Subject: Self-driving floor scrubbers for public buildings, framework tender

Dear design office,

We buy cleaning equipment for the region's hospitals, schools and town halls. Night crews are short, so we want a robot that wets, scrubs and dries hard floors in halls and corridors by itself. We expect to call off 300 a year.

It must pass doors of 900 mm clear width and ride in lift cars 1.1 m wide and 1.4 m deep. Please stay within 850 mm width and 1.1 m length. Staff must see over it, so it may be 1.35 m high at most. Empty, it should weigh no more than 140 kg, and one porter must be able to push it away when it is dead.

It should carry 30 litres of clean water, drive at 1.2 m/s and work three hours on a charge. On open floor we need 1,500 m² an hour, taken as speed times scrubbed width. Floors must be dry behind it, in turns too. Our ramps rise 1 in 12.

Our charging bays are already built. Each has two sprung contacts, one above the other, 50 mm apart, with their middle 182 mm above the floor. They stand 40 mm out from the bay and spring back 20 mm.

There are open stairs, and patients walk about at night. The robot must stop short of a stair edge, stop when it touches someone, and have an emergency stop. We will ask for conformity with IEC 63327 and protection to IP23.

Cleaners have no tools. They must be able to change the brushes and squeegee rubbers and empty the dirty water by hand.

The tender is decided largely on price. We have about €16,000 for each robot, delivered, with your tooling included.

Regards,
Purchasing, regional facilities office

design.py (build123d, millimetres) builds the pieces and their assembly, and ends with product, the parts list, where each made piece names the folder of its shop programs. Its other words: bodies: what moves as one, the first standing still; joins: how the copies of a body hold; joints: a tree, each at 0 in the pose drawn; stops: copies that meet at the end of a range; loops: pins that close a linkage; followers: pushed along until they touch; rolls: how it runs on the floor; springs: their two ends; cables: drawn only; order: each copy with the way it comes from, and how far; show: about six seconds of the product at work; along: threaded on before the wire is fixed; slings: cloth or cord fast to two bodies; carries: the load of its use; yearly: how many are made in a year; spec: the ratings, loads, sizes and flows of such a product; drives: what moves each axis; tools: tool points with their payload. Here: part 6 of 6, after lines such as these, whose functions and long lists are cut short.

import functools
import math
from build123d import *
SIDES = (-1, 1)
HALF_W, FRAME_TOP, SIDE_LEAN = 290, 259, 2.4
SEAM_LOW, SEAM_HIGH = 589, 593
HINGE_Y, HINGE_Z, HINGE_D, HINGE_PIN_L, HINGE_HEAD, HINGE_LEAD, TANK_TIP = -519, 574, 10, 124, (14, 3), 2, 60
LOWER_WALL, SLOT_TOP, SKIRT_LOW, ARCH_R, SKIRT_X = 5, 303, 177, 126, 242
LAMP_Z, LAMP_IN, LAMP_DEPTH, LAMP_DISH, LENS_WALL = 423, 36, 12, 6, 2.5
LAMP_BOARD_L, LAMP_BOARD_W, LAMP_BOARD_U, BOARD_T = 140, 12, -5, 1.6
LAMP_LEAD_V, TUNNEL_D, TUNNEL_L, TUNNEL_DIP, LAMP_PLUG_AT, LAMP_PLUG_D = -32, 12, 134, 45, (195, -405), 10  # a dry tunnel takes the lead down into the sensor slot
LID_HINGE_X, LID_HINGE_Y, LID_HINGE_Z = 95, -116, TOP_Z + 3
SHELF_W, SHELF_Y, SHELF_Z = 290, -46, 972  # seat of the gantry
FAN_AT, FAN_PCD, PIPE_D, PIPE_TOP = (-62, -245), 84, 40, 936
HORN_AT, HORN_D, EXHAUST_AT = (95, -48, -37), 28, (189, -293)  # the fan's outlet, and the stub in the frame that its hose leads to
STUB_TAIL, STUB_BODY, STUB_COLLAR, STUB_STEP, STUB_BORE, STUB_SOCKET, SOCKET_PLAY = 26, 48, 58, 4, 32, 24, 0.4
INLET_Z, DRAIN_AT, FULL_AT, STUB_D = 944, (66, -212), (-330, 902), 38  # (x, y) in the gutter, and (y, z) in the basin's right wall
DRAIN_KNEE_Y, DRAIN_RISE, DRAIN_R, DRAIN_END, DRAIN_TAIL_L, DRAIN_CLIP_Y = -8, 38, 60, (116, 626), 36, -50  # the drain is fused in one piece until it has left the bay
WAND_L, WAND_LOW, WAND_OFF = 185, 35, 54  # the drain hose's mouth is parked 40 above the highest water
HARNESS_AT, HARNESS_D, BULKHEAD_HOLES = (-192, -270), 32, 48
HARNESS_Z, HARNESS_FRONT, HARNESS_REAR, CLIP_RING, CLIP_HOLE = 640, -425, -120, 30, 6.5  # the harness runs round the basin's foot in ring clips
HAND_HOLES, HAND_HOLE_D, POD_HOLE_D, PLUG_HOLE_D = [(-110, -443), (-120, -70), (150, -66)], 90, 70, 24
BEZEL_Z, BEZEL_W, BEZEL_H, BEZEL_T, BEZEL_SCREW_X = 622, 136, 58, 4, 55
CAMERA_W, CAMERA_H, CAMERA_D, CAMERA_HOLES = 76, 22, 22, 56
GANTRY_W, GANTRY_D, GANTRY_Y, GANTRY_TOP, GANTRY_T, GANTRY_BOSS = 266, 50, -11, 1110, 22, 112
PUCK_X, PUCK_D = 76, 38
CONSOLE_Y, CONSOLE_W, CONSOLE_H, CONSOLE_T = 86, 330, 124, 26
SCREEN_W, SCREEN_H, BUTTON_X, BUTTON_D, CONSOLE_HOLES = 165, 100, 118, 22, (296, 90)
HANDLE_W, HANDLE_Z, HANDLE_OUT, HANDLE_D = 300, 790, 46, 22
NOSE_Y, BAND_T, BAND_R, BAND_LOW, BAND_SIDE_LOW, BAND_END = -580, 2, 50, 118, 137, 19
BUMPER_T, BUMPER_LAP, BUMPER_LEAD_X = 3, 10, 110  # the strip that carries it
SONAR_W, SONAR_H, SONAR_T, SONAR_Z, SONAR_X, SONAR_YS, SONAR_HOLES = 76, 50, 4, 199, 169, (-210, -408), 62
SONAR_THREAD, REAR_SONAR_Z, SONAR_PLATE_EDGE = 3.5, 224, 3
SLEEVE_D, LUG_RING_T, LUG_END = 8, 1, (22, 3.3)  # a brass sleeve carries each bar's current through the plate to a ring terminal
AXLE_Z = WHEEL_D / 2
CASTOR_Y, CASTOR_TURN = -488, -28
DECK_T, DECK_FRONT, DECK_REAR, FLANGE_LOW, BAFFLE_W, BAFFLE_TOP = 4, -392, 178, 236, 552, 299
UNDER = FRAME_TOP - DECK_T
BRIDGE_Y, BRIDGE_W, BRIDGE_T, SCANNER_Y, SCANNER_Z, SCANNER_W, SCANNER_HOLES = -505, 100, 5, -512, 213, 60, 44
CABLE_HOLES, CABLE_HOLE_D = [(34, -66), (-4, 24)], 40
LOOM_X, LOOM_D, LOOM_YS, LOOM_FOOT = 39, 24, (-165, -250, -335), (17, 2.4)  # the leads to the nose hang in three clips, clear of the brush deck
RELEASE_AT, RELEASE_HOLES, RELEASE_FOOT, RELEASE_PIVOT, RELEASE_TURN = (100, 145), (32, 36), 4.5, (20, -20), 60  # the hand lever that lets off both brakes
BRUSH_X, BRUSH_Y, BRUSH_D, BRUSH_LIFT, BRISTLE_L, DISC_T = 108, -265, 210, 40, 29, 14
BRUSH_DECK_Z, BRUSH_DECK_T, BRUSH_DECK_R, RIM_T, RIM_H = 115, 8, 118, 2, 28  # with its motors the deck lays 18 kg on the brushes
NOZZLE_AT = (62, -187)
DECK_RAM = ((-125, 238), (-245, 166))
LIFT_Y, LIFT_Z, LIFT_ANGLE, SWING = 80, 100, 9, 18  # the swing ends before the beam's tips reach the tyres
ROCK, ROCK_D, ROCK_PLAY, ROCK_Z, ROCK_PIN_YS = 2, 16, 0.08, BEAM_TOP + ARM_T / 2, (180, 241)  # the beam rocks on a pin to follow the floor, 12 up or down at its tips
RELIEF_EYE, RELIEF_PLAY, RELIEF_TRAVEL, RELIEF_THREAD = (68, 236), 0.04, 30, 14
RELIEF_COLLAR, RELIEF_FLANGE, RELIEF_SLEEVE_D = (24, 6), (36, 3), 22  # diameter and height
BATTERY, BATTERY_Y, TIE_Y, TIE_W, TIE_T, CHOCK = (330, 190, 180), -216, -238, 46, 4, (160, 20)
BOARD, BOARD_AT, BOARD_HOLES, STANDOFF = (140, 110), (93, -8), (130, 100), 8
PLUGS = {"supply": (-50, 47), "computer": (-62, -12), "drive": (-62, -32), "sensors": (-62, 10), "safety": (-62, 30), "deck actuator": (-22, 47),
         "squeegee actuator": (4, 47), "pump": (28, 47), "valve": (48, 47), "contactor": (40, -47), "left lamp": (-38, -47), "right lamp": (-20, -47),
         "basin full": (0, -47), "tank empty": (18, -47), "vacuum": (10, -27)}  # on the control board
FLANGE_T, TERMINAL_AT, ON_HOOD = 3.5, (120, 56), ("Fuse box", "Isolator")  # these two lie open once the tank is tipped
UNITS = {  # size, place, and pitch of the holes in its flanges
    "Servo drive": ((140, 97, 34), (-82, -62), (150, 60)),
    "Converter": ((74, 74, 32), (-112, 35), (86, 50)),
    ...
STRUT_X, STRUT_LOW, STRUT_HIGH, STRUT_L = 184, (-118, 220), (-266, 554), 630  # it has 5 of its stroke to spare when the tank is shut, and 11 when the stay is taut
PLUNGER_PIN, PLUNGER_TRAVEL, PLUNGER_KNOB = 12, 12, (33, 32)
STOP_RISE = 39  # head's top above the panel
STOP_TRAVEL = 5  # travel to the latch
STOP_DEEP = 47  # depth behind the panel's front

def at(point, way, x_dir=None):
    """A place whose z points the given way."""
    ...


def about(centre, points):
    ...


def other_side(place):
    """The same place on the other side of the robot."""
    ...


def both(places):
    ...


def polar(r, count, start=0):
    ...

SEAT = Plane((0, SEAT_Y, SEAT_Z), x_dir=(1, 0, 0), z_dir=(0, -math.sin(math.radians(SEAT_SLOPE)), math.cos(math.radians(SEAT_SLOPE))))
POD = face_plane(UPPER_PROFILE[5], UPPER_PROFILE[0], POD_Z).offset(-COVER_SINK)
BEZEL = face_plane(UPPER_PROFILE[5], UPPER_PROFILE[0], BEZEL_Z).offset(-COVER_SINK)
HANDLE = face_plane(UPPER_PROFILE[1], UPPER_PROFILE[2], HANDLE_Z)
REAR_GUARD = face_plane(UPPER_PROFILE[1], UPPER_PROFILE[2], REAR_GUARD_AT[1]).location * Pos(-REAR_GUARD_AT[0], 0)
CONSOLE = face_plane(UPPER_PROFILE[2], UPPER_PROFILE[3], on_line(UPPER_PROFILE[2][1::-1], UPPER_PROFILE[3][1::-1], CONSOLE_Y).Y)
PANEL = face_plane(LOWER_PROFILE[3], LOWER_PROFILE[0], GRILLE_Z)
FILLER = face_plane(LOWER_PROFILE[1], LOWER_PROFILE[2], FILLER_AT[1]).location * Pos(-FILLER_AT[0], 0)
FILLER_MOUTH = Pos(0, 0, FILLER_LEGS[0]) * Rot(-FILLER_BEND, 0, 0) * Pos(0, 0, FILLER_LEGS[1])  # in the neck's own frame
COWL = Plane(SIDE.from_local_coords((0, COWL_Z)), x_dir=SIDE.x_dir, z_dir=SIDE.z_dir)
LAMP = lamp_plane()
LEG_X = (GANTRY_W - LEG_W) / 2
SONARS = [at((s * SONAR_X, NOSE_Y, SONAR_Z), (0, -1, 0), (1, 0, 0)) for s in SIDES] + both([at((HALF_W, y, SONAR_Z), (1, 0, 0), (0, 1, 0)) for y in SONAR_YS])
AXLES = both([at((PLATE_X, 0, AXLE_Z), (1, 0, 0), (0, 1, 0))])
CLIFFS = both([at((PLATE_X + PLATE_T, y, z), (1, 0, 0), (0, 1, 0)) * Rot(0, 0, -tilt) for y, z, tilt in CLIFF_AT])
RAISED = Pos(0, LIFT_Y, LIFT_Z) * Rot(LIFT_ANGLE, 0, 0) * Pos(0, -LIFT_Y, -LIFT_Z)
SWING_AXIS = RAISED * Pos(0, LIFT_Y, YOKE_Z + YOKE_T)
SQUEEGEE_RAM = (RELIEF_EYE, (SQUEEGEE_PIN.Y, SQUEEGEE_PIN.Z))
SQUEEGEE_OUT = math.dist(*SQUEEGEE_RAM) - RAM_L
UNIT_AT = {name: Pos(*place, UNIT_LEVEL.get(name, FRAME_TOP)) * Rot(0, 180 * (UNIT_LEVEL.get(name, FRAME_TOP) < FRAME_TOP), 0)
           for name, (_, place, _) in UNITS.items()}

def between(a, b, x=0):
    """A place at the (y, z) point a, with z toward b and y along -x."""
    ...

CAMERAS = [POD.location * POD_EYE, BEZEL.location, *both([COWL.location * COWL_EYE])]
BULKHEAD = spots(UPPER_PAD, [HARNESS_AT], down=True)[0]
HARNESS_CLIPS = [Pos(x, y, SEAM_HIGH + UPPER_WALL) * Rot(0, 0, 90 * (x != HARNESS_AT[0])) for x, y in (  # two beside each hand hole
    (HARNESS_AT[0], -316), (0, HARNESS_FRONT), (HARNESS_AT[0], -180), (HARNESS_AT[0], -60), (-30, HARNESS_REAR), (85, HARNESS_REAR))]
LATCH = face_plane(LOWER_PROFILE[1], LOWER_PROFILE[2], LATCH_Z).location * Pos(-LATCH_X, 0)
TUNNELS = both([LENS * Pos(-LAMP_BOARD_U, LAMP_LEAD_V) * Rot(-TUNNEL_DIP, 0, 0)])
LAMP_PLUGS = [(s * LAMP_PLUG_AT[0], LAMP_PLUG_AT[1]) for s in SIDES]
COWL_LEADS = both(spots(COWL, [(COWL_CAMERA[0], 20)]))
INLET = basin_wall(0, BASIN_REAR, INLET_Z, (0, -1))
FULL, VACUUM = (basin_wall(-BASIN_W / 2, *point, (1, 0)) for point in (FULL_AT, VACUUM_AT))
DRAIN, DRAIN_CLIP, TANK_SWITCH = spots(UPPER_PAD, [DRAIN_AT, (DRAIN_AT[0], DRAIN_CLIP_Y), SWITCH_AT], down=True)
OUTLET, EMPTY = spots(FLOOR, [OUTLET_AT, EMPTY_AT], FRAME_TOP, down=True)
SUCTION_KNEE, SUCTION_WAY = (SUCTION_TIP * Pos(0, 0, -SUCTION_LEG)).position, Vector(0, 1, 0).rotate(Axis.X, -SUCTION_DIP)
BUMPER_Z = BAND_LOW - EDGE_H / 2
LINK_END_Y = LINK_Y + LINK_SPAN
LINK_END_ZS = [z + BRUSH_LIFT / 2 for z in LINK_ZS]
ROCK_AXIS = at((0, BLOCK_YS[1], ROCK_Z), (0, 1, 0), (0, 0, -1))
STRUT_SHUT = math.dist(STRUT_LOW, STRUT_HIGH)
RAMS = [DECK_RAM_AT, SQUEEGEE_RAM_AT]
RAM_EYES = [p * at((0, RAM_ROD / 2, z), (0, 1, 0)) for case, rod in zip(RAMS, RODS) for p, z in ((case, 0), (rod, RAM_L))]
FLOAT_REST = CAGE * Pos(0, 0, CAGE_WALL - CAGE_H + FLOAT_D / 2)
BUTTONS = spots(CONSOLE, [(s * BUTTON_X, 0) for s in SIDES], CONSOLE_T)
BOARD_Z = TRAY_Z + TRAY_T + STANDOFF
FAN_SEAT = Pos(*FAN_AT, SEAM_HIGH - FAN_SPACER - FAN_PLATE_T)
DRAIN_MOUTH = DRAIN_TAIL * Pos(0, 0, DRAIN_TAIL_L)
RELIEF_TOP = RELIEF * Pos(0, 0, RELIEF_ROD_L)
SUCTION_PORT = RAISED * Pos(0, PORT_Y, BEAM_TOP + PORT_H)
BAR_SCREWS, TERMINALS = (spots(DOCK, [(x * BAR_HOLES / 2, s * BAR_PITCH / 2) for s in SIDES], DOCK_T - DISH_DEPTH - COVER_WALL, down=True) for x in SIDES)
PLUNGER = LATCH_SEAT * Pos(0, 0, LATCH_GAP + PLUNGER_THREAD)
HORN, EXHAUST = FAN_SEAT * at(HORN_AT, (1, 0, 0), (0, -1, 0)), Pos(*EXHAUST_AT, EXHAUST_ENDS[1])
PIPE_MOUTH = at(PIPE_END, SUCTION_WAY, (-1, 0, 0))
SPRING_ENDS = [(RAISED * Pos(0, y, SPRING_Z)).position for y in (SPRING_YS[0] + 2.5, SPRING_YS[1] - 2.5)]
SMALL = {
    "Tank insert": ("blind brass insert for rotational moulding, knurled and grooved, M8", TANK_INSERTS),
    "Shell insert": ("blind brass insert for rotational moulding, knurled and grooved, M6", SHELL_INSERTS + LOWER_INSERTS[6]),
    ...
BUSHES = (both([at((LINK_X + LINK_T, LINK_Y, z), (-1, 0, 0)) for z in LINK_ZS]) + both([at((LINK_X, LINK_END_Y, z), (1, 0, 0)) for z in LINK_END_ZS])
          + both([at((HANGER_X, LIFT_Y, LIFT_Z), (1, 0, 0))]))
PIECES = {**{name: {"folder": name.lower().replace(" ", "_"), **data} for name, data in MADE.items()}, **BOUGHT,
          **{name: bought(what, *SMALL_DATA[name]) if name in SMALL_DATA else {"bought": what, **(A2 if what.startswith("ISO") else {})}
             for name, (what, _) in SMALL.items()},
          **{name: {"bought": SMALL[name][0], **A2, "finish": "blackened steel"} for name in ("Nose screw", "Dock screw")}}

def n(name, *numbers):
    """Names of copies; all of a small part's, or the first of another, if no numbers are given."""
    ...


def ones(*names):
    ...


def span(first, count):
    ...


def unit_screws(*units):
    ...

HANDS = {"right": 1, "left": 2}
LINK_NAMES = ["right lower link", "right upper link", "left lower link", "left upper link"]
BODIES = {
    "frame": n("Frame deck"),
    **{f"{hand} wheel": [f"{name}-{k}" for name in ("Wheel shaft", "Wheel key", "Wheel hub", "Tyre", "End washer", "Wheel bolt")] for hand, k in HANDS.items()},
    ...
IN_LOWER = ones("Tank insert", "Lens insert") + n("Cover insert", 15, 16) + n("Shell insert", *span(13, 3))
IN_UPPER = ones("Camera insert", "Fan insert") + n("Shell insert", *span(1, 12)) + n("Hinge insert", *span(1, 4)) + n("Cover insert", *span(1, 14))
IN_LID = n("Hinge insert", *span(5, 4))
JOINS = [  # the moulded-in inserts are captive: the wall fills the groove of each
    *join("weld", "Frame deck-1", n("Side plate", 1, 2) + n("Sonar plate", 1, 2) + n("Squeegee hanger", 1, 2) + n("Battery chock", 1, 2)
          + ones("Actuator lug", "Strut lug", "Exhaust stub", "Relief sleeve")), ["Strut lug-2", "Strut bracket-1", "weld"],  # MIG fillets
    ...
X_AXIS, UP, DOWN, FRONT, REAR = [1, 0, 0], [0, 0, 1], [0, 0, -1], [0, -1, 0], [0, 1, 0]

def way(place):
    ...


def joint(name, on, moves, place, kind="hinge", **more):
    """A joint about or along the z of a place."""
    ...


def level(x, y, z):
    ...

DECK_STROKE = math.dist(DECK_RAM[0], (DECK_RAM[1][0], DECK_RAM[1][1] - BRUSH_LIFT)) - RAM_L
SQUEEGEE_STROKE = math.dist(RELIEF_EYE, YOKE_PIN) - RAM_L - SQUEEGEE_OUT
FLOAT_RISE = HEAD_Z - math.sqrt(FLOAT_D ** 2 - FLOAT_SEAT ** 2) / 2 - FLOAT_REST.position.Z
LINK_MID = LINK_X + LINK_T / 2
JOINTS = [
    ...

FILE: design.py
    joint("tank latch", "frame", "latch", PLUNGER, "slide", range=[0, PLUNGER_TRAVEL], holds_by=ones("Latch body", "Latch pin")),
    # The strut's 45 N m all but balance the drained tank's 53 when it is shut, and lift it beyond 10 degrees.
    # The stay ends the swing on an arm of 460: with 150 N on the handle it carries 360 N, along the wall at both ends.
    joint("tank hinge", "frame", "tank", level(0, HINGE_Y, HINGE_Z), range=[0, TANK_TIP], after={"tank latch": PLUNGER_TRAVEL}, holds_by=["Strut tube-1", "Strut rod-1"]),
    joint("strut eye", "frame", "strut rod", level(STRUT_X + 6, *STRUT_LOW)),
    joint("strut", "strut rod", "strut tube", between(STRUT_LOW, STRUT_HIGH, STRUT_X + 6), "slide", range=[0, STRUT_L - STRUT_SHUT]),
    joint("lid hinge", "tank", "lid", at((0, LID_HINGE_Y, LID_HINGE_Z), (-1, 0, 0)), range=[0, 105], holds_by=["Hinge fixed leaf-1", "Hinge moving leaf-1"]),
    joint("float", "tank", "float", FLOAT_REST, "slide", range=[0, FLOAT_RISE], holds_by="load"),
    joint("stop button", "tank", "stop button", BUTTONS[0] * Pos(0, 0, STOP_RISE) * Rot(180, 0, 0), "slide", range=[0, STOP_TRAVEL],
          holds_by=["Stop button body-1", "Stop button head-1"])]
LOOPS = [
    *({"between": [LINK_NAMES[k], "deck"], "at": [SIDES[k // 2] * LINK_MID, LINK_END_Y, LINK_END_ZS[k % 2]], "axis": X_AXIS} for k in (1, 2, 3)),
    {"between": ["deck actuator rod", "deck"], "at": [0, *DECK_RAM[1]], "axis": X_AXIS},
    {"between": ["squeegee actuator rod", "yoke"], "at": [0, *SQUEEGEE_RAM[1]], "axis": X_AXIS},
    {"between": ["strut tube", "tank"], "at": [STRUT_X + 6, *STRUT_HIGH], "axis": X_AXIS}]
DRIVES = [
    *({"joint": f"{hand} wheel", "by": [f"Wheel gearbox-{k}", f"Wheel shaft-{k}"], "rated": 17, "peak": 34, "speed": 600, "brake": True}
      for hand, k in HANDS.items()),  # 1.2 m/s
    *({"joint": f"{hand} brush", "by": [f"Brush gearbox-{k}", f"Brush shaft-{k}"], "rated": 6, "peak": 12, "speed": 1200} for hand, k in HANDS.items()),
    *({"joint": f"{name} lift", "by": [f"Actuator case-{k}", f"Actuator rod-{k}"], "rated": 750, "peak": 900, "speed": 10, "brake": True}
      for k, name in enumerate(("deck", "squeegee"), 1))]


# ---- Order of assembly

def put(names, start=UP, travel=60, **more):
    """One step; names is a list of copies that go in together."""
    return [{"put": names, **({} if "path" in more else {"from": way(start) if isinstance(start, Location) else start, "travel": travel}), **more}]


def fit(name, *numbers, travel=30):
    """Small parts, each along its own axis; those that come the same way share a step."""
    ways = {}
    for copy in n(name, *numbers):
        ways.setdefault(tuple(way(SMALL[name][1][int(copy.rpartition("-")[2]) - 1])), []).append(copy)
    return [step for start, names in ways.items() for step in put(names, list(start), travel)]


def group(name, steps, *args, **more):
    return [{"group": name, "steps": steps}, *put(["@" + name], *args, **more)]


def out(k):
    return [SIDES[k - 1], 0, 0]


def back(place):
    return [-v for v in way(place)]


def for_both(steps):
    return steps(1) + steps(2)


def with_camera(cover, camera, screw, place):
    return group(cover.lower(), put(n(cover)) + put([camera], back(place), 70) + fit("Camera screw", screw, screw + 1, travel=70), place)


def moulded(piece, inserts):
    """The inserts stand in the mould; the powder is poured in, and melts round them."""
    return put(inserts) + [{"put": n(piece), "in_place": "poured"}]


def through_hand_hole(k):
    """A harness clip comes up through its hand hole, and along the dry wall."""
    (x, y), place = HAND_HOLES[(k - 1) // 2], HARNESS_CLIPS[k - 1].position
    return put(n("Harness clip", k), path=[[0, 0, 30], [0, y - place.Y, 0], [x - place.X, 0, 0], [0, 0, -140]])


def over_the_saddle(name, k, travel):
    """What is fitted between the shells comes in from the rear, over the saddle and under the drain, and then along its own axis."""
    place = SMALL[name][1][k - 1]
    start, (x, y, low, high) = (place * Pos(0, 0, travel)).position, (-58, 44, 516, 616)
    return put(n(name, k), path=[list(start - place.position), [0, 0, low - start.Z], [0, y - start.Y, 0], [x - start.X, 0, 0], [0, 0, high - low], [0, 250, 0]])


FRAME_STEPS = (
    put(n("Side plate", 1)) + put(ones("Cross tube", "Castor carrier", "Nose bridge"), X_AXIS) + put(n("Side plate", 2), X_AXIS) + put(n("Frame deck"))
    + put(n("Battery chock", 1, 2) + ones("Exhaust stub", "Relief sleeve")) + put(n("Band lug", 1, 2), FRONT)
    + put(n("Sonar plate", 1, 2) + n("Squeegee hanger", 1, 2) + ones("Actuator lug", "Strut lug"), DOWN, 260)
    + put(n("Sonar", 7, 8), REAR) + fit("Sonar screw", *span(13, 4))
    + fit("Relief bush") + group("relief rod", put(n("Relief rod")) + put(n("Relief lug"), DOWN), DOWN, 300)
    + put(n("Relief spring"), UP, 90) + put(n("End washer", 3)) + fit("Relief screw")
    + for_both(lambda k: put(n("Pivot bush", k + 8), back(BUSHES[k + 7]), 20)) + fit("Band nut", travel=12)
    + fit("Bay nut", 1, 2, travel=180) + fit("Bay nut", *span(3, 4), travel=90) + fit("Deck grommet")
    + fit("Exhaust cuff", 2, travel=40) + fit("Loom clip") + fit("Loom screw")
    + put(ones("Castor plate", "Castor fork", "Castor wheel"), DOWN) + fit("Castor bolt", travel=200)
    + for_both(lambda k: put(n("Castor nut", 2 * k - 1, 2 * k), path=[[0, 0, -12.2], [90 * SIDES[k - 1], 0, 0], [0, 0, -90]]))
    + group("low lidar", put(n("Lidar cradle")) + put(n("Low lidar"), UP, 100) + fit("Scanner screw"), path=[[0, 0, -56], [0, -120, 0]]) + fit("Cradle screw", travel=60)
    + put(n("Charge diode"), path=[[0, 0, -10], [0, -120, 0]])
    + put(n("Pump"), path=[[0, 0, -10], [0, 60, 0], [0, 0, -250]]) + put(n("Valve"), DOWN, 260)
    + fit("Unit screw", *unit_screws("Pump", "Valve", "Charge diode"), travel=220)
    + put(ones("Brake release base", "Brake release lever"), DOWN) + fit("Release screw"))
ROCK_WAY = RAISED * ROCK_AXIS
ARM_STEPS = (put(n("Swing arm")) + put(n("Swing shaft"), SWING_AXIS) + put(n("Rocker pin"), ROCK_WAY) + fit("Stop screw") + put(n("Rocker block"), ROCK_WAY)
             + put(n("Rocker clip"), SWING_AXIS, 40) + fit("Spring post")
             + put(n("Right beam holder"), out(1)) + put(n("Left beam holder"), out(2)) + fit("Holder screw"))
YOKE_STEPS = group("lift yoke", put(n("Lift yoke")) + put(n("Yoke lug"), SWING_AXIS) + fit("Long spring post")
                   + group("swing bearing", put(n("Swing housing"))
                           + [step for k in (2, 1) for step in put(n("Bearing outer ring", k) + n("Bearing inner ring", k), back(SWING_AXIS))], SWING_AXIS)
                   + fit("Housing screw") + group("swing arm", ARM_STEPS, back(SWING_AXIS))
                   + fit("Swing washer") + fit("Swing nut") + put(n("Centring spring"), SWING_AXIS), DOWN, 120) + fit("Pivot screw", 9, 10) + fit("Jam nut", 9,
                       10, travel=8)
DECK_STEPS = group("brush deck", put(n("Brush deck")) + put(n("Deck rim"), DOWN) + put(n("Deck ear", 1, 2) + n("Deck lug")) + fit("Nozzle")
                   + for_both(lambda k: put([f"Brush {part}-{k}" for part in ("gearbox", "motor", "shaft")])) + fit("Motor screw")
                   + put(n("Brush key", 1, 2), X_AXIS, 10)
                   + for_both(lambda k: group(f"driver {k}", put(n("Brush driver", k)) + put(n("Brush magnet", *span(3 * k - 2, 3)), DOWN), DOWN))
                   + fit("Driver washer") + fit("Driver screw")
                   + put(n("Skirt"), DOWN, 80) + put(n("Skirt strap"), DOWN, 80) + fit("Skirt screw") + fit("Skirt nut", travel=8)
                   + [step for k in span(1, 4) for step in group(f"link {k}",
                       put(n("Link", k)) + [s for j in (k, k + 4) for s in put(n("Pivot bush", j), back(BUSHES[j - 1]), 20)], out((k + 1) // 2))]
                   + fit("Pivot screw", *span(5, 4)) + fit("Jam nut", *span(5, 4), travel=8),
                   path=[[0, 0, -14], [0, 30, 0], [0, 0, -250]]) + fit("Pivot screw", *span(1, 4)) + fit("Jam nut", *span(1, 4))


def pin_in(k, *moves):
    """An actuator's pin, brought up beside its eye by the moves given, and its clip."""
    return put(n("Actuator pin", k), path=[[34 * v for v in way(RAM_EYES[k - 1])], *moves]) + put(n("Actuator clip", k),
        list(-Plane(SMALL["Actuator clip"][1][k - 1]).x_dir), 12)


RAM_STEPS = for_both(lambda k: put(n("Actuator case", k) + n("Actuator rod", k), DOWN, 260) + pin_in(2 * k - 1, [0, 0, -250]))
WHEEL_STEPS = for_both(lambda k: put([f"Wheel {part}-{k}" for part in ("gearbox", "motor", "brake", "encoder", "shaft")],
                                     path=[[-50 * SIDES[k - 1], 0, 0], [0, 0, -180]]) + fit("Gearbox screw", *span(4 * k - 3, 4))
                       + put(n("Wheel key", k), list(Plane(AXLES[k - 1]).x_dir), 10)
                       + group(f"wheel {k}", put(n("Wheel hub", k)) + put(n("Tyre", k), out(k)), out(k), 70)
                       + put(n("End washer", k), out(k))) + fit("Wheel bolt")
BAND_STEPS = (for_both(lambda k: put(n("Cliff sensor", 2 * k - 1, 2 * k), out(k))) + fit("Cliff screw")
              + group("band", put(n("Band")) + put(n("Bumper"), DOWN) + fit("Dock nut") + fit("Lead bush")
                      + put(n("Bumper switch"), FRONT) + [step for k, p in enumerate(SONARS, 1) for step in put(n("Sonar", k), p)] + fit("Sonar screw", *span(1, 12))
                      + group("charging plate", put(n("Charging plate")) + put(n("Contact bar", 1, 2), FRONT) + fit("Contact screw") + fit("Contact sleeve")
                              + fit("Ring terminal") + fit("Terminal screw"), FRONT) + fit("Dock screw"), FRONT, 650)
              + fit("Band screw") + put(n("Nose plate")) + fit("Nose screw") + fit("Lamp plug"))
BAY_STEPS = (put(ones("Servo drive", "Converter", "Precharge resistor", "Safety relay") + n("Contactor", 1, 2)) + fit("Unit screw", *span(1, 24))
             + group("electronics", put(n("Electronics tray")) + put(n("Board standoff") + n("Computer standoff"), DOWN) + fit("Edge grommet")
                     + put(ones("Computer", "Control board")) + fit("Unit screw", *unit_screws("Computer")) + fit("Board screw"), UP, 120)
             + group("hood", put(n("Electronics hood")) + fit("Hood nut") + put(ones(*ON_HOOD)) + fit("Unit screw", *unit_screws(*ON_HOOD)), UP, 180)
             + put(n("Battery"), UP, 200) + group("battery tie", put(n("Battery tie")) + put(n("Battery pad", 1, 2), DOWN, 200), UP, 210) + fit("Bay screw")
             + put(ones("Strut tube", "Strut rod"), between(STRUT_LOW, STRUT_HIGH), 300) + fit("Strut screw", 1, travel=120) + fit("Jam nut", 11, travel=8))
LOWER_STEPS = group("lower shell", moulded("Lower shell", IN_LOWER)
                    + put(n("Strainer"), DOWN) + fit("Drain plug") + put(n("Filler neck"), FILLER) + put(n("Filler cap"), FILLER * FILLER_MOUTH)
                    + fit("Breather") + fit("Level switch", 2)
                    + [step for k, (hand, p) in enumerate(zip(("Right", "Left"), both([LAMP.location])), 1)
                       for step in group(f"lamp {k}", put(n(f"{hand} lens")) + put(n("Lamp board", k), back(p)), p)]
                    + fit("Lens screw"), UP, 420) + fit("Tank washer") + fit("Tank bolt")
UPPER_STEPS = group("upper shell", moulded("Upper shell", IN_UPPER) + [step for k in span(1, len(HARNESS_CLIPS)) for step in through_hand_hole(k)]
                    + group("inlet", put(n("Hose stub")) + fit("Pipe seal"), INLET) + put(ones("Drain boss", "Pipe flange"), UP, 420)
                    + put(n("Standpipe"), UP, 420) + fit("Drain clip") + fit("Drain clip screw")
                    + group("suction pipe", put(n("Suction pipe")) + put(n("Pipe plate"), PIPE_MOUTH, 100),
                            path=[list(Plane(INLET).z_dir * -STUB_SOCKET), list(SUCTION_WAY * 420)]) + fit("Pipe screw")
                    + group("drain", put(n("Drain pipe")) + put(n("Drain elbow"), FRONT) + put(n("Drain tail"), REAR), DOWN, 100) + fit("Hose cuff", 1, 2, travel=50)
                    + fit("Buffer") + fit("Tank switch") + fit("Level switch", 1) + fit("Vacuum switch")
                    + put(n("Bulkhead connector"), DOWN) + fit("Cover screw", 13, 14)
                    + fit("Fan spacer") + group("fan", put(n("Suction fan")) + put(n("Fan plate")) + fit("Fan screw") + put(n("Fan gasket")), DOWN)
                    + fit("Fan plate screw", travel=140) + fit("Exhaust cuff", 1, travel=40)
                    + put(n("Debris basket"), path=[list(Plane(INLET).y_dir * 34), list(Plane(INLET).z_dir * 9), [0, 0, 180]])
                    + group("float valve", put(n("Float head")) + fit("Head insert") + fit("Head seal")
                            + group("float cage", put(n("Float cage")) + put(n("Float ball"), UP, 130) + put(n("Lint screen"), UP, 130), DOWN), UP, 180)
                    + fit("Head screw", travel=20) + put(n("Floor camera", 2), REAR_GUARD) + fit("Guard screw")
                    + with_camera("Pod", "Floor camera-1", 1, POD.location) + put(n("Camera", 1), BEZEL.location) + fit("Front camera screw", travel=45)
                    + put(n("Bezel"), BEZEL.location)
                    + with_camera("Right cowl", "Camera-2", 3, other_side(COWL.location)) + with_camera("Left cowl", "Camera-3", 5, COWL.location)
                    + group("console", put(n("Console")) + put(ones("Screen", "Stop button body", "Stop button head", "Key switch"), CONSOLE.location)
                            + fit("Key nut", travel=50)
                            + put(n("Stop button nut"), back(CONSOLE.location)) + put(n("Stop button contacts"), back(CONSOLE.location)), CONSOLE.location)
                            + fit("Cover screw", *span(1, 12), travel=90)
                    + for_both(lambda k: group(f"leg {k}", put(n("Gantry foot", k)) + put(n("Gantry leg", k))))
                    + group("gantry", put(n("Gantry beam")) + fit("Aerial") + put(n("Duct cover"), DOWN) + fit("Duct screw")
                            + put(ones("Lidar base", "Lidar window", "Lidar cap")) + fit("Lidar screw", travel=40))
                    + fit("Gantry bolt", travel=160) + put(n("Handle"), HANDLE.location) + fit("Handle screw", travel=80)
                    + put(n("Drain cuff"), HANDLE.location)
                    + group("lid", moulded("Lid", IN_LID) + put(n("Lid gasket"), back(SEAT.location)), SEAT.location)
                    + for_both(lambda k: put(n("Hinge fixed leaf", k) + n("Hinge moving leaf", k))) + fit("Hinge screw")
                    + group("strut bracket", put(n("Strut bracket")) + put(n("Strut lug", 2), DOWN), DOWN) + fit("Bracket screw"), UP, 450)
LAST_STEPS = (for_both(lambda k: put(n("Hinge pin", k), path=[[-SIDES[k - 1] * (HINGE_PIN_L + 4), 0, 0], [0, -60, 0]]))
              + over_the_saddle("Strut screw", 2, 40) + over_the_saddle("Jam nut", 12, 6)  # these and the stay's screws are tightened with the tank tipped open
              + [{"put": n("Tank stay"), "in_place": "threaded"}] + for_both(lambda k: over_the_saddle("Stay screw", k, 30))
              + fit("Latch spacer") + put(n("Latch plate"), LATCH) + fit("Latch screw")
              + group("latch", put(ones("Latch body", "Latch pin")) + put(n("Latch nut"), back(LATCH)), LATCH)
              + group("front panel", put(n("Front panel")) + put(n("Speaker"), back(PANEL.location)), FRONT) + fit("Cover screw", 15, 16, travel=60)
              + put(n("Grille"), PANEL.location)
              + for_both(lambda k: put(n("Brush disc", k) + n("Bristles", k), DOWN))
              + group("squeegee", put(n("Squeegee beam")) + put(n("Suction port"), RAISED)
                      + for_both(lambda k: put(n("End blade", k), out(k))) + fit("End blade washer") + fit("End blade screw")
                      + put(n("Rear blade"), RAISED) + put(n("Front blade"), RAISED) + put(ones("Rear strap", "Front strap"), RAISED) + fit("Wing screw", travel=20)
                      + put(ones("Left trail bracket", "Right trail bracket"), RAISED) + fit("Trail bracket screw")
                      + fit("Trail washer") + for_both(lambda k: put(n("Trail wheel", k), out(k))) + fit("Trail screw", travel=45) + fit("Trail nut", travel=12)
                      + put(n("Guide roller", 1, 2), RAISED) + fit("Roller collar") + fit("Roller screw", travel=70), list(Plane(RAISED).y_dir), 150) + fit("Star knob")
                      + fit("Hose cuff", 3, travel=50))
ORDER = FRAME_STEPS + RAM_STEPS + YOKE_STEPS + pin_in(4, [0, 200, 80]) + DECK_STEPS + pin_in(2, [0, 120, 0],
    [0, 0, -180]) + WHEEL_STEPS + BAY_STEPS + BAND_STEPS + LOWER_STEPS + UPPER_STEPS + LAST_STEPS


# ---- Cables and hoses

def cable(d, finish, *route):
    """A route of corners, rounded to 3.3 diameters; a body's name holds for the points after it."""
    corners = []
    for item in route:
        if isinstance(item, str):
            body = item
        else:
            corners.append((body, item.position if isinstance(item, Location) else Vector(item)))
    ways = [(b - a).normalized() for (_, a), (_, b) in zip(corners, corners[1:])]
    through = [(*corners[0], ways[0])]
    for (body, corner), before, after in zip(corners[1:], ways, ways[1:]):
        reach = 3.3 * d * math.tan(math.radians(before.get_angle(after)) / 2)
        through += [(body, corner - before * reach, before), (body, corner + after * reach, after)]
    through.append((*corners[-1], ways[-1]))
    return {"d": d, "finish": finish, "through": [[body, [round(v, 2) for v in point], [round(v, 4) for v in way]] for body, point, way in through]}


def straight_out(place, length, start=0):
    """Two points that leave a socket along its z."""
    return [place * Pos(0, 0, start), place * Pos(0, 0, start + length)]


def socket(name, k, rise):
    """Up out of the k-th socket on top of a unit."""
    (w, d, h), _, _ = UNITS[name]
    return straight_out(UNIT_AT[name] * Pos(22 * (k - (w // 24 - 1) / 2), d / 2 - 10, h - 2), rise + 2)


def on_board(plug, rise, start=0):
    return straight_out(Pos(*about(BOARD_AT, [PLUGS[plug]])[0], BOARD_Z + BOARD_T), rise, start)


def through_deck(hole, k, high, low):
    """Down through one of the two grommets, at the k-th of its places."""
    x, y = about(CABLE_HOLES[hole], polar(12, 6 + 4 * hole) + polar(4.5, 4))[k]
    return [(x, y, high), (x, y, low)]


def from_board(plug, k, low, rise=22):
    """From the control board down through the tray's slot and the rear grommet."""
    return on_board(plug, rise) + through_deck(1, k, BOARD_Z + BOARD_T + rise, low)


def from_fuses(x, low):
    """Out of the fuse box's front, and down between the hood and the battery."""
    return ["frame", (x, FUSE_FRONT, FUSE_Z), (x, GAP_Y, FUSE_Z), (x, GAP_Y, low)]


def up_from_bulkhead(k, z):
    x, y = about(HARNESS_AT, BUNDLE)[k]
    return ["tank", (x, y, SEAM_HIGH + 14), (x, y, z)]


def in_clips(k, y, x=None):
    """The k-th lead of the upper harness: from the bulkhead through the clips along the right wall to y, and from there across to x."""
    u, v = BUNDLE[k]
    return [*up_from_bulkhead(k, HARNESS_Z + v), *((corner + u, y + u, HARNESS_Z + v) for corner in (HARNESS_AT[0], x) if corner is not None)]


def sonar_chain(s):
    """RS-485 and 12 V from sensor to sensor along one side."""
    x, half, z = s * (HALF_W - 11), (SONAR_W - 26) / 2, SONAR_Z
    rear, front = SONAR_YS
    inner, run, behind_sonar = s * (HALF_W - 38), 186 if s > 0 else -150, (DECK_REAR - BAND_T - 20, 116)
    return [cable(4, GREY, "frame", *from_board("sensors", 1 if s > 0 else 4, 200, 24 + 4 * s), (s * 130, 42, 200), (s * 130, 76, 200),
                  *((s * (SONAR_X - 12), y, REAR_SONAR_Z) for y in behind_sonar[::-1])),
            cable(4, GREY, "frame", *((s * SONAR_X, y, REAR_SONAR_Z) for y in behind_sonar), (run, 44, 200), (run, -84, 214), (inner, -84, 214),
                  (x, -150, z), (x, rear + half, z)),
            cable(4, GREY, "frame", (s * (HALF_W - 20), rear, z), (inner, rear, z), *straight_out(CLIFFS[s + 1] * CLIFF_LEAD, 24)[::-1]),
            cable(4, GREY, "frame", (s * (HALF_W - 20), front, z), (inner, front, z), *straight_out(CLIFFS[s + 2] * CLIFF_LEAD, 24)[::-1]),
            cable(4, GREY, "frame", (x, rear - half, z), (x, front + half, z)),
            cable(4, GREY, "frame", (x, front - half, z), (x, -505, z - 8), (s * SONAR_X, -505, z), (s * SONAR_X, NOSE_Y + 20, z))]


def wheel_leads(s):
    k = (s + 1) // 2
    return [cable(7, ORANGE_SHEATH, "frame", (-12, -66 + 10.4 * k, 284), *through_deck(0, 3 - k, 284, 190), (s * 98, 0, 190), (s * 98, 0, AXLE_Z + 48)),
            cable(4, BLACK, "frame", *socket("Servo drive", 2 * k, 16 + 6 * k), *through_deck(1, 6 + k, 309 + 6 * k, 180), (s * 63, 0, 180),
                  (s * 63, 0, AXLE_Z + 37)),
            cable(4, GREY, "frame", *socket("Servo drive", 1 + 2 * k, 28 + 6 * k), *through_deck(1, 5 + 3 * k, 321 + 6 * k, 168), (s * 36, 0, 168),
                  (s * 36, 0, AXLE_Z + 29))]


def brush_lead(s):
    x, z = s * BRUSH_X, BRUSH_DECK_Z + 87
    return cable(6, ORANGE_SHEATH, *from_fuses(38 + 12 * s, 335), *through_deck(0, 0 if s > 0 else 4, 300, 176), (s * 70, -110, 176),
                 "deck", (x, -165, z), (x, BRUSH_Y + 43, z))


def lamp_leads(s):
    """From the control board to the plug in the nose plate, and from there up the tunnel to the lamp."""
    plug, tunnel = LAMP_PLUGS[s > 0], TUNNELS[s > 0]
    return [cable(3, BLACK, "frame", *from_board("left lamp" if s > 0 else "right lamp", 12 + s, 241, 58 + 2 * s), *in_loom(6 * s, -2.5),
                  (LOOM_X + 6 * s, -390, 226), (*plug, 226), (*plug, FRAME_TOP - 16)),
            cable(3, BLACK, "frame", (*plug, FRAME_TOP + 22), (*plug, SLOT_TOP - 4), *straight_out(tunnel, 4 - TUNNEL_L)[::-1])]


def release_cable(s):
    x, y = RELEASE_AT[0] + 5 * s, RELEASE_AT[1] - 30
    return cable(5, BLACK, "frame", (x, y, 240), (x, 70 if s > 0 else 30, 240), (s * 74, 20, 212), (s * 74, 20, AXLE_Z + 31))


def in_loom(x, z):
    """Forward through the three clips, off their middle by x and z."""
    return [(LOOM_X + x, y, UNDER - LOOM_D / 2 + z) for y in (LOOM_YS[0] + 25, LOOM_YS[-1] - 25)]


def charging_lead(s):
    return [*from_fuses(38 + 4 * s, 335), *through_deck(0, 1 if s > 0 else 5, 300, 234 + 4 * s), *in_loom(0, 3.2 * s - 2.6)]


def console_lead(k, *start):
    """From a unit round the loop over the hood, with the trunk, to the bulkhead connector's plug."""
    (x, y), z = about(HARNESS_AT, polar(11, 6, 0))[k], LOOP_Z + 26 + 6 * k
    return cable(4, BLACK, "frame", *start, (*start[-1][:2], z), (LOOP_X, LOOP_Y, z), (x, LOOP_Y, z), "tank", (x, y, z), (x, y, SEAM_HIGH - 30))


def up_the_leg(s, side, k, d):
    """From the bulkhead through the dry wall and a leg of the gantry into its duct."""
    y, duct = GANTRY_Y + side, GANTRY_TOP - GANTRY_T + d
    return [*(in_clips(k, -30) if s < 0 else in_clips(k, HARNESS_REAR, LEG_X)), (s * LEG_X, y, 860), (s * LEG_X, y, SHELF_Z + 30), (s * (LEG_X + 3), y, duct)]


BLACK, GREY, RED, ORANGE_SHEATH, CLEAR, HOSE = "black rubber", "grey plastic", "#c0281e plastic", "#e07818 plastic", "#d8e4ea plastic", "#3a3a3e plastic"
TERMINAL_Y, TERMINAL_Z = BATTERY_Y + TERMINAL_AT[1] + 13, FRAME_TOP + BATTERY[2] + 9
RAM_LEADS = [p * at((-17, 19, 27), (0, 1, 0)) for p in RAMS]
CUFF_END = HANDLE.location * Pos(-DRAIN_AT[0], -WAND_LOW, HANDLE_OUT + WAND_OFF)
BUNDLE = polar(11, 11) + polar(3, 2)  # places of the upper harness's leads, in the bulkhead connector and in each clip
LOOP_X, LOOP_Y, LOOP_Z = -100, 62, 472  # the trunk's loop over the hood makes it 740 long; with the tank tipped it needs 560
HOSE_BOW = (0, 330, 420)  # makes the suction hose 562 long at rest; the squeegee, lowered and swung, needs 542
FUSE_FRONT, FUSE_REAR, FUSE_Z, GAP_Y, REAR_GAP_Y = -13, 53, 445, -106, 83
CLIFF_LEAD = at((0, -26, 18), (0, 1, 0))
LUGS, DIODE = [p * at((LUG_END[0], 0, LUG_END[1]), (1, 0, 0)) for p in TERMINALS], UNIT_AT["Charge diode"]

# Rails
#   25.6 V, 100 A  battery and its fuse -> isolator -> two contactors in series, and bank 1 of the fuse box (key switch 10 A; charging bars 40 A, behind a diode, so that they are dead to the touch)
#   25.6 V, 10 A   key switch -> converter, safety relay and the control board's logic
#   25.6 V, 80 A   second contactor's output -> bank 2 (servo drive 40 A, each brush motor 15 A, fan 20 A, the control board's actuators, pump and valve 10 A)
#   12 V, 10 A     converter -> computer, which feeds the lidars, the floor cameras and the screen, and the other cameras with 5 V over USB
#   12 V and 3.3 V, 1 A   on the control board, for the sonar bus, the level and vacuum switches, the lamps and its own logic
# Start: at the control board's request, and only if both mirror contacts show open, the safety relay closes the first contactor. The drives' capacitors charge
# with 1.2 A at most through the resistor across the second, which closes 0.5 s later.
# Stop: either contact of the stop button, a tipped tank, released brakes or a broken lead drop both contactors, each on a channel of its own, and open the servo
# drive's safe torque off, which also cuts its brake outputs. All six drives, the fan and the water stop, and the spring brakes close.
# Guards: a pressed safety edge or a floor camera leaves the contactors shut. The relay sets the drive's safe stop, and then its safe direction, so that the robot can
# only back away, at 0.1 m/s; if the wheels turn on toward the danger, the stop above follows.
# Speed: lidars and sonars hold the robot to 0.1 m/s within 600 of anything. It then stops in 6, or in 10 on the spring brakes alone, of the safety edge's 12.
# From 1.2 m/s it stops in 570, with 110 ms to react. The pod's floor camera, 860 high and 36 degrees from plumb, checks the floor 800 ahead of the castor, 5 degrees
# off its axis. It reverses only at 0.1 m/s, and only while the rear floor camera and both rear sonars find floor and nothing on it for 600 behind the squeegee.
# Either level switch ends the job, and so does a lost vacuum (float shut, lid open, hose off): water and brushes stop.
# Driver or input, and cable
#   wheel motors, brakes, encoders   servo drive                              wheel_leads, three each
#   brush motors, fan                built-in drivers, speed over CAN         brush_lead and fan loop; a CAN lead each
#   deck and squeegee actuators      H-bridges of the control board, 3.2 A    actuator leads
#   pump, valve, start request, lamps   low-side switches of the control board   a lead each; lamp_leads
#   contactors' coils and mirror contacts, the drive's safe inputs   safety relay   a lead each
#   sonars, cliff sensors            RS-485 port of the control board         sonar_chain
#   level and vacuum switches        inputs of the control board              a lead each, the basin's by console_lead
#   safety edge, brake release       safety relay                             a lead each
#   key; stop button, tank switch, floor cameras' stop outputs   fuse box; safety relay   console_lead, then the bulkhead connector's branches
#   lidars, cameras, aerials, screen, speaker   computer                      trunk to the bulkhead connector, and its branches
# The upper harness goes in through the bulkhead's hole with its plugs on; a hand lays it in its clips through the three hand holes and the hole behind the pod.
CABLES = [
    cable(8, RED, "frame", (TERMINAL_AT[0], TERMINAL_Y, TERMINAL_Z), (TERMINAL_AT[0], -77, TERMINAL_Z)),
    cable(8, BLACK, "frame", (-TERMINAL_AT[0], TERMINAL_Y, TERMINAL_Z), (-TERMINAL_AT[0], 10, TERMINAL_Z), (-18, 10, TERMINAL_Z)),
    cable(8, RED, "frame", (128, -27, FUSE_Z), (128, 10, FUSE_Z), (78, 10, FUSE_Z)),  # isolator to bank 1
    cable(8, RED, "frame", (140, -77, FUSE_Z), (140, GAP_Y, FUSE_Z), (140, GAP_Y, 390), (120, -99, 345), (120, -99, 315)),  # to the contactor
    cable(8, RED, "frame", (115, -57, 295), (115, -50, 295)),  # from one contactor to the other
    cable(8, RED, *from_fuses(62, 288), (62, -27, 288), (90, -27, 288)),  # second contactor to bank 2
    *(cable(3, RED, "frame", (68, y, 268), (90, y, 268)) for y in (-26, -18)),  # precharge resistor
    *(cable(6, colour, *from_fuses(x, z), (-12, GAP_Y, z)) for colour, x, z in ((BLACK, 18, 274), (RED, 10, 284))),  # to the servo drive
    cable(5, RED, "frame", (0, FUSE_REAR, FUSE_Z), (0, REAR_GAP_Y, FUSE_Z), (-50, REAR_GAP_Y, 370), (-50, REAR_GAP_Y, 319), *socket("Converter", 2, 28)[::-1]),
    cable(5, RED, "frame", *socket("Converter", 1, 42), (-18, 42, 333), (-18, 42, 415), *socket("Computer", 3, 20)[::-1]),
    cable(6, RED, "frame", (43, FUSE_REAR, FUSE_Z), (43, REAR_GAP_Y, FUSE_Z), (43, REAR_GAP_Y, 397), *on_board("supply", 24, 16)[::-1]),
    cable(4, GREY, "frame", *socket("Safety relay", 0, 42), (10, 42, 331), (10, 42, 380), *on_board("safety", 23)[::-1]),
    cable(4, GREY, "frame", (-43, -20, 374), *on_board("computer", 17.4)[::-1]),
    cable(4, GREY, "frame", *on_board("drive", 22), (4, -50, 378), (4, -50, 330), *socket("Servo drive", 4, 22)[::-1]),
    cable(3, BLACK, "frame", *on_board("contactor", 16), (150, -98, 372), (150, -98, 325), *socket("Safety relay", 3, 36)[::-1]),
    cable(3, BLACK, "frame", (150, 28, 275), (161, 28, 275), (161, -80, 275), (140, -80, 275)),  # safety relay to each coil and mirror contact
    cable(3, BLACK, "frame", (115, 5, 275), (115, -4, 275)),
    cable(4, GREY, "frame", (54, 10, 284), (32, 10, 284), (32, -25, 284), (-12, -25, 284)),  # and to the drive's safe inputs
    console_lead(0, (-18, 40, FUSE_Z), (-50, 40, FUSE_Z)), console_lead(1, *socket("Safety relay", 2, 44), (158, -110, 333)),
    console_lead(2, *on_board("basin full", 50), (93, -110, BOARD_Z + BOARD_T + 50)),
    console_lead(3, *on_board("vacuum", 44), (103, -110, BOARD_Z + BOARD_T + 44)), console_lead(4, *socket("Safety relay", 1, 44), (84, -110, 333)),
    cable(3, BLACK, "frame", *from_board("tank empty", 12, 228, 30), (-110, 30, 228), *straight_out(EMPTY, 17, 14)[::-1]),
    cable(3, BLACK, *up_from_bulkhead(10, 800), *straight_out(FULL, -20, -20)[::-1]),
    cable(3, BLACK, *up_from_bulkhead(11, 800), *straight_out(VACUUM, -20, -20)[::-1]),
    cable(3, BLACK, "tank", *straight_out(BULKHEAD * Pos(-5, 0), -28, -14), *straight_out(TANK_SWITCH, -16, -26)[::-1]),
    release_cable(-1), release_cable(1),
    cable(3, BLACK, "frame", (54, 30, 282), *through_deck(1, 10, 282, 230), (RELEASE_AT[0], 32, 230), (RELEASE_AT[0], RELEASE_AT[1] - 30, 230)),
    cable(4, GREY, "frame", (-12, -90, 284), (10, -90, 284), (*CABLE_HOLES[0], 296), (*CABLE_HOLES[0], 212), "deck", (88, -170, 218), (88, BRUSH_Y + 38, 218)),  # CAN to the brushes
    cable(4, GREY, "deck", *((s * (BRUSH_X - 43), BRUSH_Y, 224) for s in SIDES)),
    *wheel_leads(-1), *wheel_leads(1), brush_lead(-1), brush_lead(1), *sonar_chain(-1), *sonar_chain(1), *lamp_leads(-1), *lamp_leads(1),
    cable(4, BLACK, "frame", *from_board("deck actuator", 7, 238, 34), (-50, -40, 238), "deck actuator", *straight_out(RAM_LEADS[0], 32)[::-1]),
    cable(4, BLACK, "frame", *from_board("squeegee actuator", 3, 236, 39), (-41, 60, 236), "squeegee actuator", *straight_out(RAM_LEADS[1], 22)[::-1]),
    cable(3, BLACK, "frame", *from_board("pump", 0, 240, 44), (128, 40, 240), (128, 21, 240)),
    cable(3, BLACK, "frame", *from_board("valve", 5, 244, 49), (-140, 10, 244), (-168, 10, 244)),
    cable(2.5, BLACK, "frame", (54, 23, 276), *through_deck(1, 9, 276, 248), *in_loom(5, 4), (BUMPER_LEAD_X, -440, 150), (BUMPER_LEAD_X, -556, 150),
          (BUMPER_LEAD_X, -556, BUMPER_Z), (BUMPER_LEAD_X, NOSE_Y + BAND_T, BUMPER_Z)),
    cable(5, GREY, "frame", (-43, 30, 372), *through_deck(1, 2, 372, 246), (12, -90, 246), *in_loom(-5.5, 3), (0, -430, 232),
          (0, SCANNER_Y + SCANNER_W / 2, 232)),  # low lidar
    cable(6, BLACK, *charging_lead(-1), (92, -440, LUGS[0].position.Z), *straight_out(LUGS[0], 42)[::-1]),
    cable(6, RED, *charging_lead(1), *straight_out(DIODE * at((0, 20, 11), (0, 1, 0)), 45)[::-1]),

    cable(6, RED, "frame", *straight_out(DIODE * at((0, -20, 11), (0, -1, 0)), 40), *straight_out(LUGS[1], 32)[::-1]),
    cable(3, BLACK, "frame", (-60, -63, 384), (-60, -106, 384), (-60, -106, 458), (20, -316, 458), (0, -320, 581), (0, -521, 581), (0, -526, 544)),  # speaker
    *(cable(d, colour, "frame", *start, (110 - 2 * d, -300, 452 + 2 * d), (60, -300 - d, 514 + d), "tank", (130, -190 - 2 * d, 480 + 4 * d),
            (60, -170 - d, 460 + 4 * d),
            (FAN_AT[0] + 72, FAN_AT[1], 480 + 4 * d), (FAN_AT[0] + 42, FAN_AT[1], 480 + 4 * d)) for d, colour, start in (  # fan loop, and its CAN lead
        (7, ORANGE_SHEATH, [(72, FUSE_FRONT, FUSE_Z), (72, -60, FUSE_Z), (80, -108, 480)]), (4, GREY, [(-78, -63, 384), (-78, -108, 384), (-78, -108, 462)]))),
    cable(12, BLACK, "frame", (LOOP_X, -63, 372), (LOOP_X, GAP_Y, 372), (LOOP_X, GAP_Y, LOOP_Z), (LOOP_X, LOOP_Y, LOOP_Z), (HARNESS_AT[0], LOOP_Y, LOOP_Z),
          "tank", (*HARNESS_AT, LOOP_Z), BULKHEAD * Pos(0, 0, 30)),  # trunk
    cable(4, BLACK, *in_clips(7, HARNESS_FRONT, 45), (0, -458, BEZEL_Z - 8), CAMERAS[1] * Pos(0, 0, -CAMERA_D)),
    cable(5, BLACK, *in_clips(8, HARNESS_FRONT, 45), (0, -412, 800), POD.location * Pos(0, 0, -22), POD.location * Pos(0, 0, 14), CAMERAS[0] * Pos(0, 0, -CAMERA_D)),
    cable(5, BLACK, *in_clips(12, -30), (-150, 50, 710), *straight_out(REAR_GUARD, -40)[::-1]),
    cable(4, BLACK, *up_from_bulkhead(5, 760), *straight_out(COWL_LEADS[0], 60, -45)),
    cable(4, BLACK, *in_clips(6, HARNESS_REAR, 205), *straight_out(COWL_LEADS[1], 60, -45)),
    cable(5, GREY, *up_the_leg(-1, -1.5, 4, 5), (0, GANTRY_Y - 1.5, GANTRY_TOP - GANTRY_T + 5), (0, GANTRY_Y - 1.5, GANTRY_TOP)),  # lidar
    *(cable(2.5, BLACK, *up_the_leg(s, 3.5, 3 if s < 0 else 2, 2.5), (s * PUCK_X, GANTRY_Y + 3.5, GANTRY_TOP - GANTRY_T + 2.5),
            (s * PUCK_X, GANTRY_Y + 3.5, GANTRY_TOP - 10)) for s in SIDES),  # aerials
    *(cable(5, GREY, *in_clips(k, -30), (-150, 90, 770),
            *straight_out(CONSOLE.location * Pos(x, 0, CONSOLE_T - depth), -45)[::-1])
      for k, x, depth in ((1, 0, 18), (0, BUTTON_X, 44), (9, -BUTTON_X, STOP_DEEP))),  # screen, key, stop button
    cable(8, CLEAR, "frame", *straight_out(OUTLET, 28, 72), (-185, 100, 159), (-185, 75, 228), (-185, 37, 228)),  # clean water: strainer, valve, pump, nozzles
    cable(8, CLEAR, "frame", (-185, -17, 228), (-185, -52, 228), (-100, -30, 222), (100, -30, 222)),
    *(cable(8, CLEAR, "frame", (128 + 12 * s, -75, 203), (128 + 12 * s, -75, 172), *([(-NOZZLE_AT[0], -100, 165)] if s < 0 else []), "deck",
            (s * NOZZLE_AT[0], NOZZLE_AT[1], 165), (s * NOZZLE_AT[0], NOZZLE_AT[1], BRUSH_DECK_Z + 18)) for s in SIDES),
    cable(STUB_D, HOSE, "tank", *straight_out(PIPE_MOUTH, 48), "frame", HOSE_BOW, "squeegee", *straight_out(SUCTION_PORT, 60)[::-1]),  # suction: a stretch hose
    cable(STUB_D, HOSE, "tank", DRAIN_MOUTH, CUFF_END * Pos(0, (DRAIN_END[1] - CUFF_END.position.Z) / HANDLE.y_dir.Z), CUFF_END),  # drain: a stretch hose that reaches the floor
    cable(HORN_D, HOSE, "tank", *straight_out(HORN, EXHAUST_AT[0] - HORN.position.X), "frame", EXHAUST)]  # exhaust: a stretch hose takes the damp air out under the frame

product = {
    "name": "Commercial floor-scrubbing robot", "yearly": 300,
    "pieces": PIECES, "bodies": BODIES, "joins": JOINS, "joints": JOINTS, "loops": LOOPS, "drives": DRIVES, "order": ORDER, "cables": CABLES,
    "stops": [*({"joint": "squeegee swing", "at": s * SWING, "between": ["Stop screw-1", "Lift yoke-1"]} for s in SIDES),
              *({"joint": "squeegee rock", "at": s * ROCK, "between": ["Rocker block-1", "Swing arm-1"]} for s in SIDES),
              {"joint": "squeegee relief", "at": 0, "between": ["Relief rod-1", "Relief sleeve-1"]},
              {"joint": "squeegee relief", "at": RELIEF_TRAVEL, "between": ["End washer-3", "Relief sleeve-1"]},
              {"joint": "tank hinge", "at": 0, "between": ["Buffer-1", "Lower shell-1"]},
              {"joint": "lid hinge", "at": 0, "between": ["Lid gasket-1", "Upper shell-1"]},
              {"joint": "float", "at": 0, "between": ["Float ball-1", "Float cage-1"]},
              {"joint": "float", "at": FLOAT_RISE, "between": ["Float ball-1", "Float head-1"]}],
    "springs": [{"copy": "Centring spring-1", "from": ["yoke", list(SPRING_ENDS[0])], "to": ["squeegee", list(SPRING_ENDS[1])]},
                {"copy": "Relief spring-1", "from": ["frame", [0, RELIEF_EYE[0], FRAME_TOP + RELIEF_FLANGE[1]]], "to": ["relief rod", list(RELIEF_TOP.position)]}],
    "followers": [{"joint": "squeegee relief", "between": ["Relief rod-1", "Relief sleeve-1"], "toward": -1}],
    "slings": [["Tank stay-1", "frame", "tank"]],
    "rolls": {"along": FRONT, "wheels": [["right wheel", "Tyre-1"], ["left wheel", "Tyre-2"], ["castor wheel", "Castor wheel-1"]]},
    "tools": [{"on": "Lower shell-1", "at": [0, BATTERY_Y, LAMP_Z], "payload_kg": 30}],
    "carries": [{"on": ["Lower shell-1"], "newtons": 300}, {"on": ["Upper shell-1"], "newtons": 220}],  # 30 litres of clean water, and 22 of dirty
    "show": [{"move": {"deck lift": DECK_STROKE, "squeegee lift": SQUEEGEE_STROKE, "castor swivel": -90 - CASTOR_TURN}, "seconds": 1.5},
             {"light": True, "seconds": 0.2},
             {"move": {"roll": 350, "right brush": 1080, "left brush": -1080, "squeegee swing": 12}, "seconds": 1.5, "steady": True},
             {"move": {"roll": 700, "right brush": 2160, "left brush": -2160, "squeegee swing": -12}, "seconds": 1.5, "steady": True},
             {"move": {"deck lift": 0, "squeegee lift": -SQUEEGEE_OUT, "squeegee swing": 0}, "seconds": 1}, {"move": {"lid hinge": 80}, "seconds": 0.7},
             {"move": {"lid hinge": 0}, "seconds": 0.6}],
    "spec": {"grams": 125000, "volts": 25.6, "watts": 500, "run_hours": 3, "ip": 23,
             "flows": [{"of": "water", "bar": 0.03, "in": list((FILLER * FILLER_MOUTH * Pos(0, 0, -10)).position), "out": list((OUTLET * Pos(0, 0, 70)).position), "bore": 5},
                       {"of": "air", "bar": 0.13, "in": list((PIPE_MOUTH * Pos(0, 0, -5)).position), "out": list((FAN_SEAT * Pos(0, 0, -6)).position),
                        "open": {"float": 0}, "shut": {"float": FLOAT_RISE}, "bore": 20}]}}
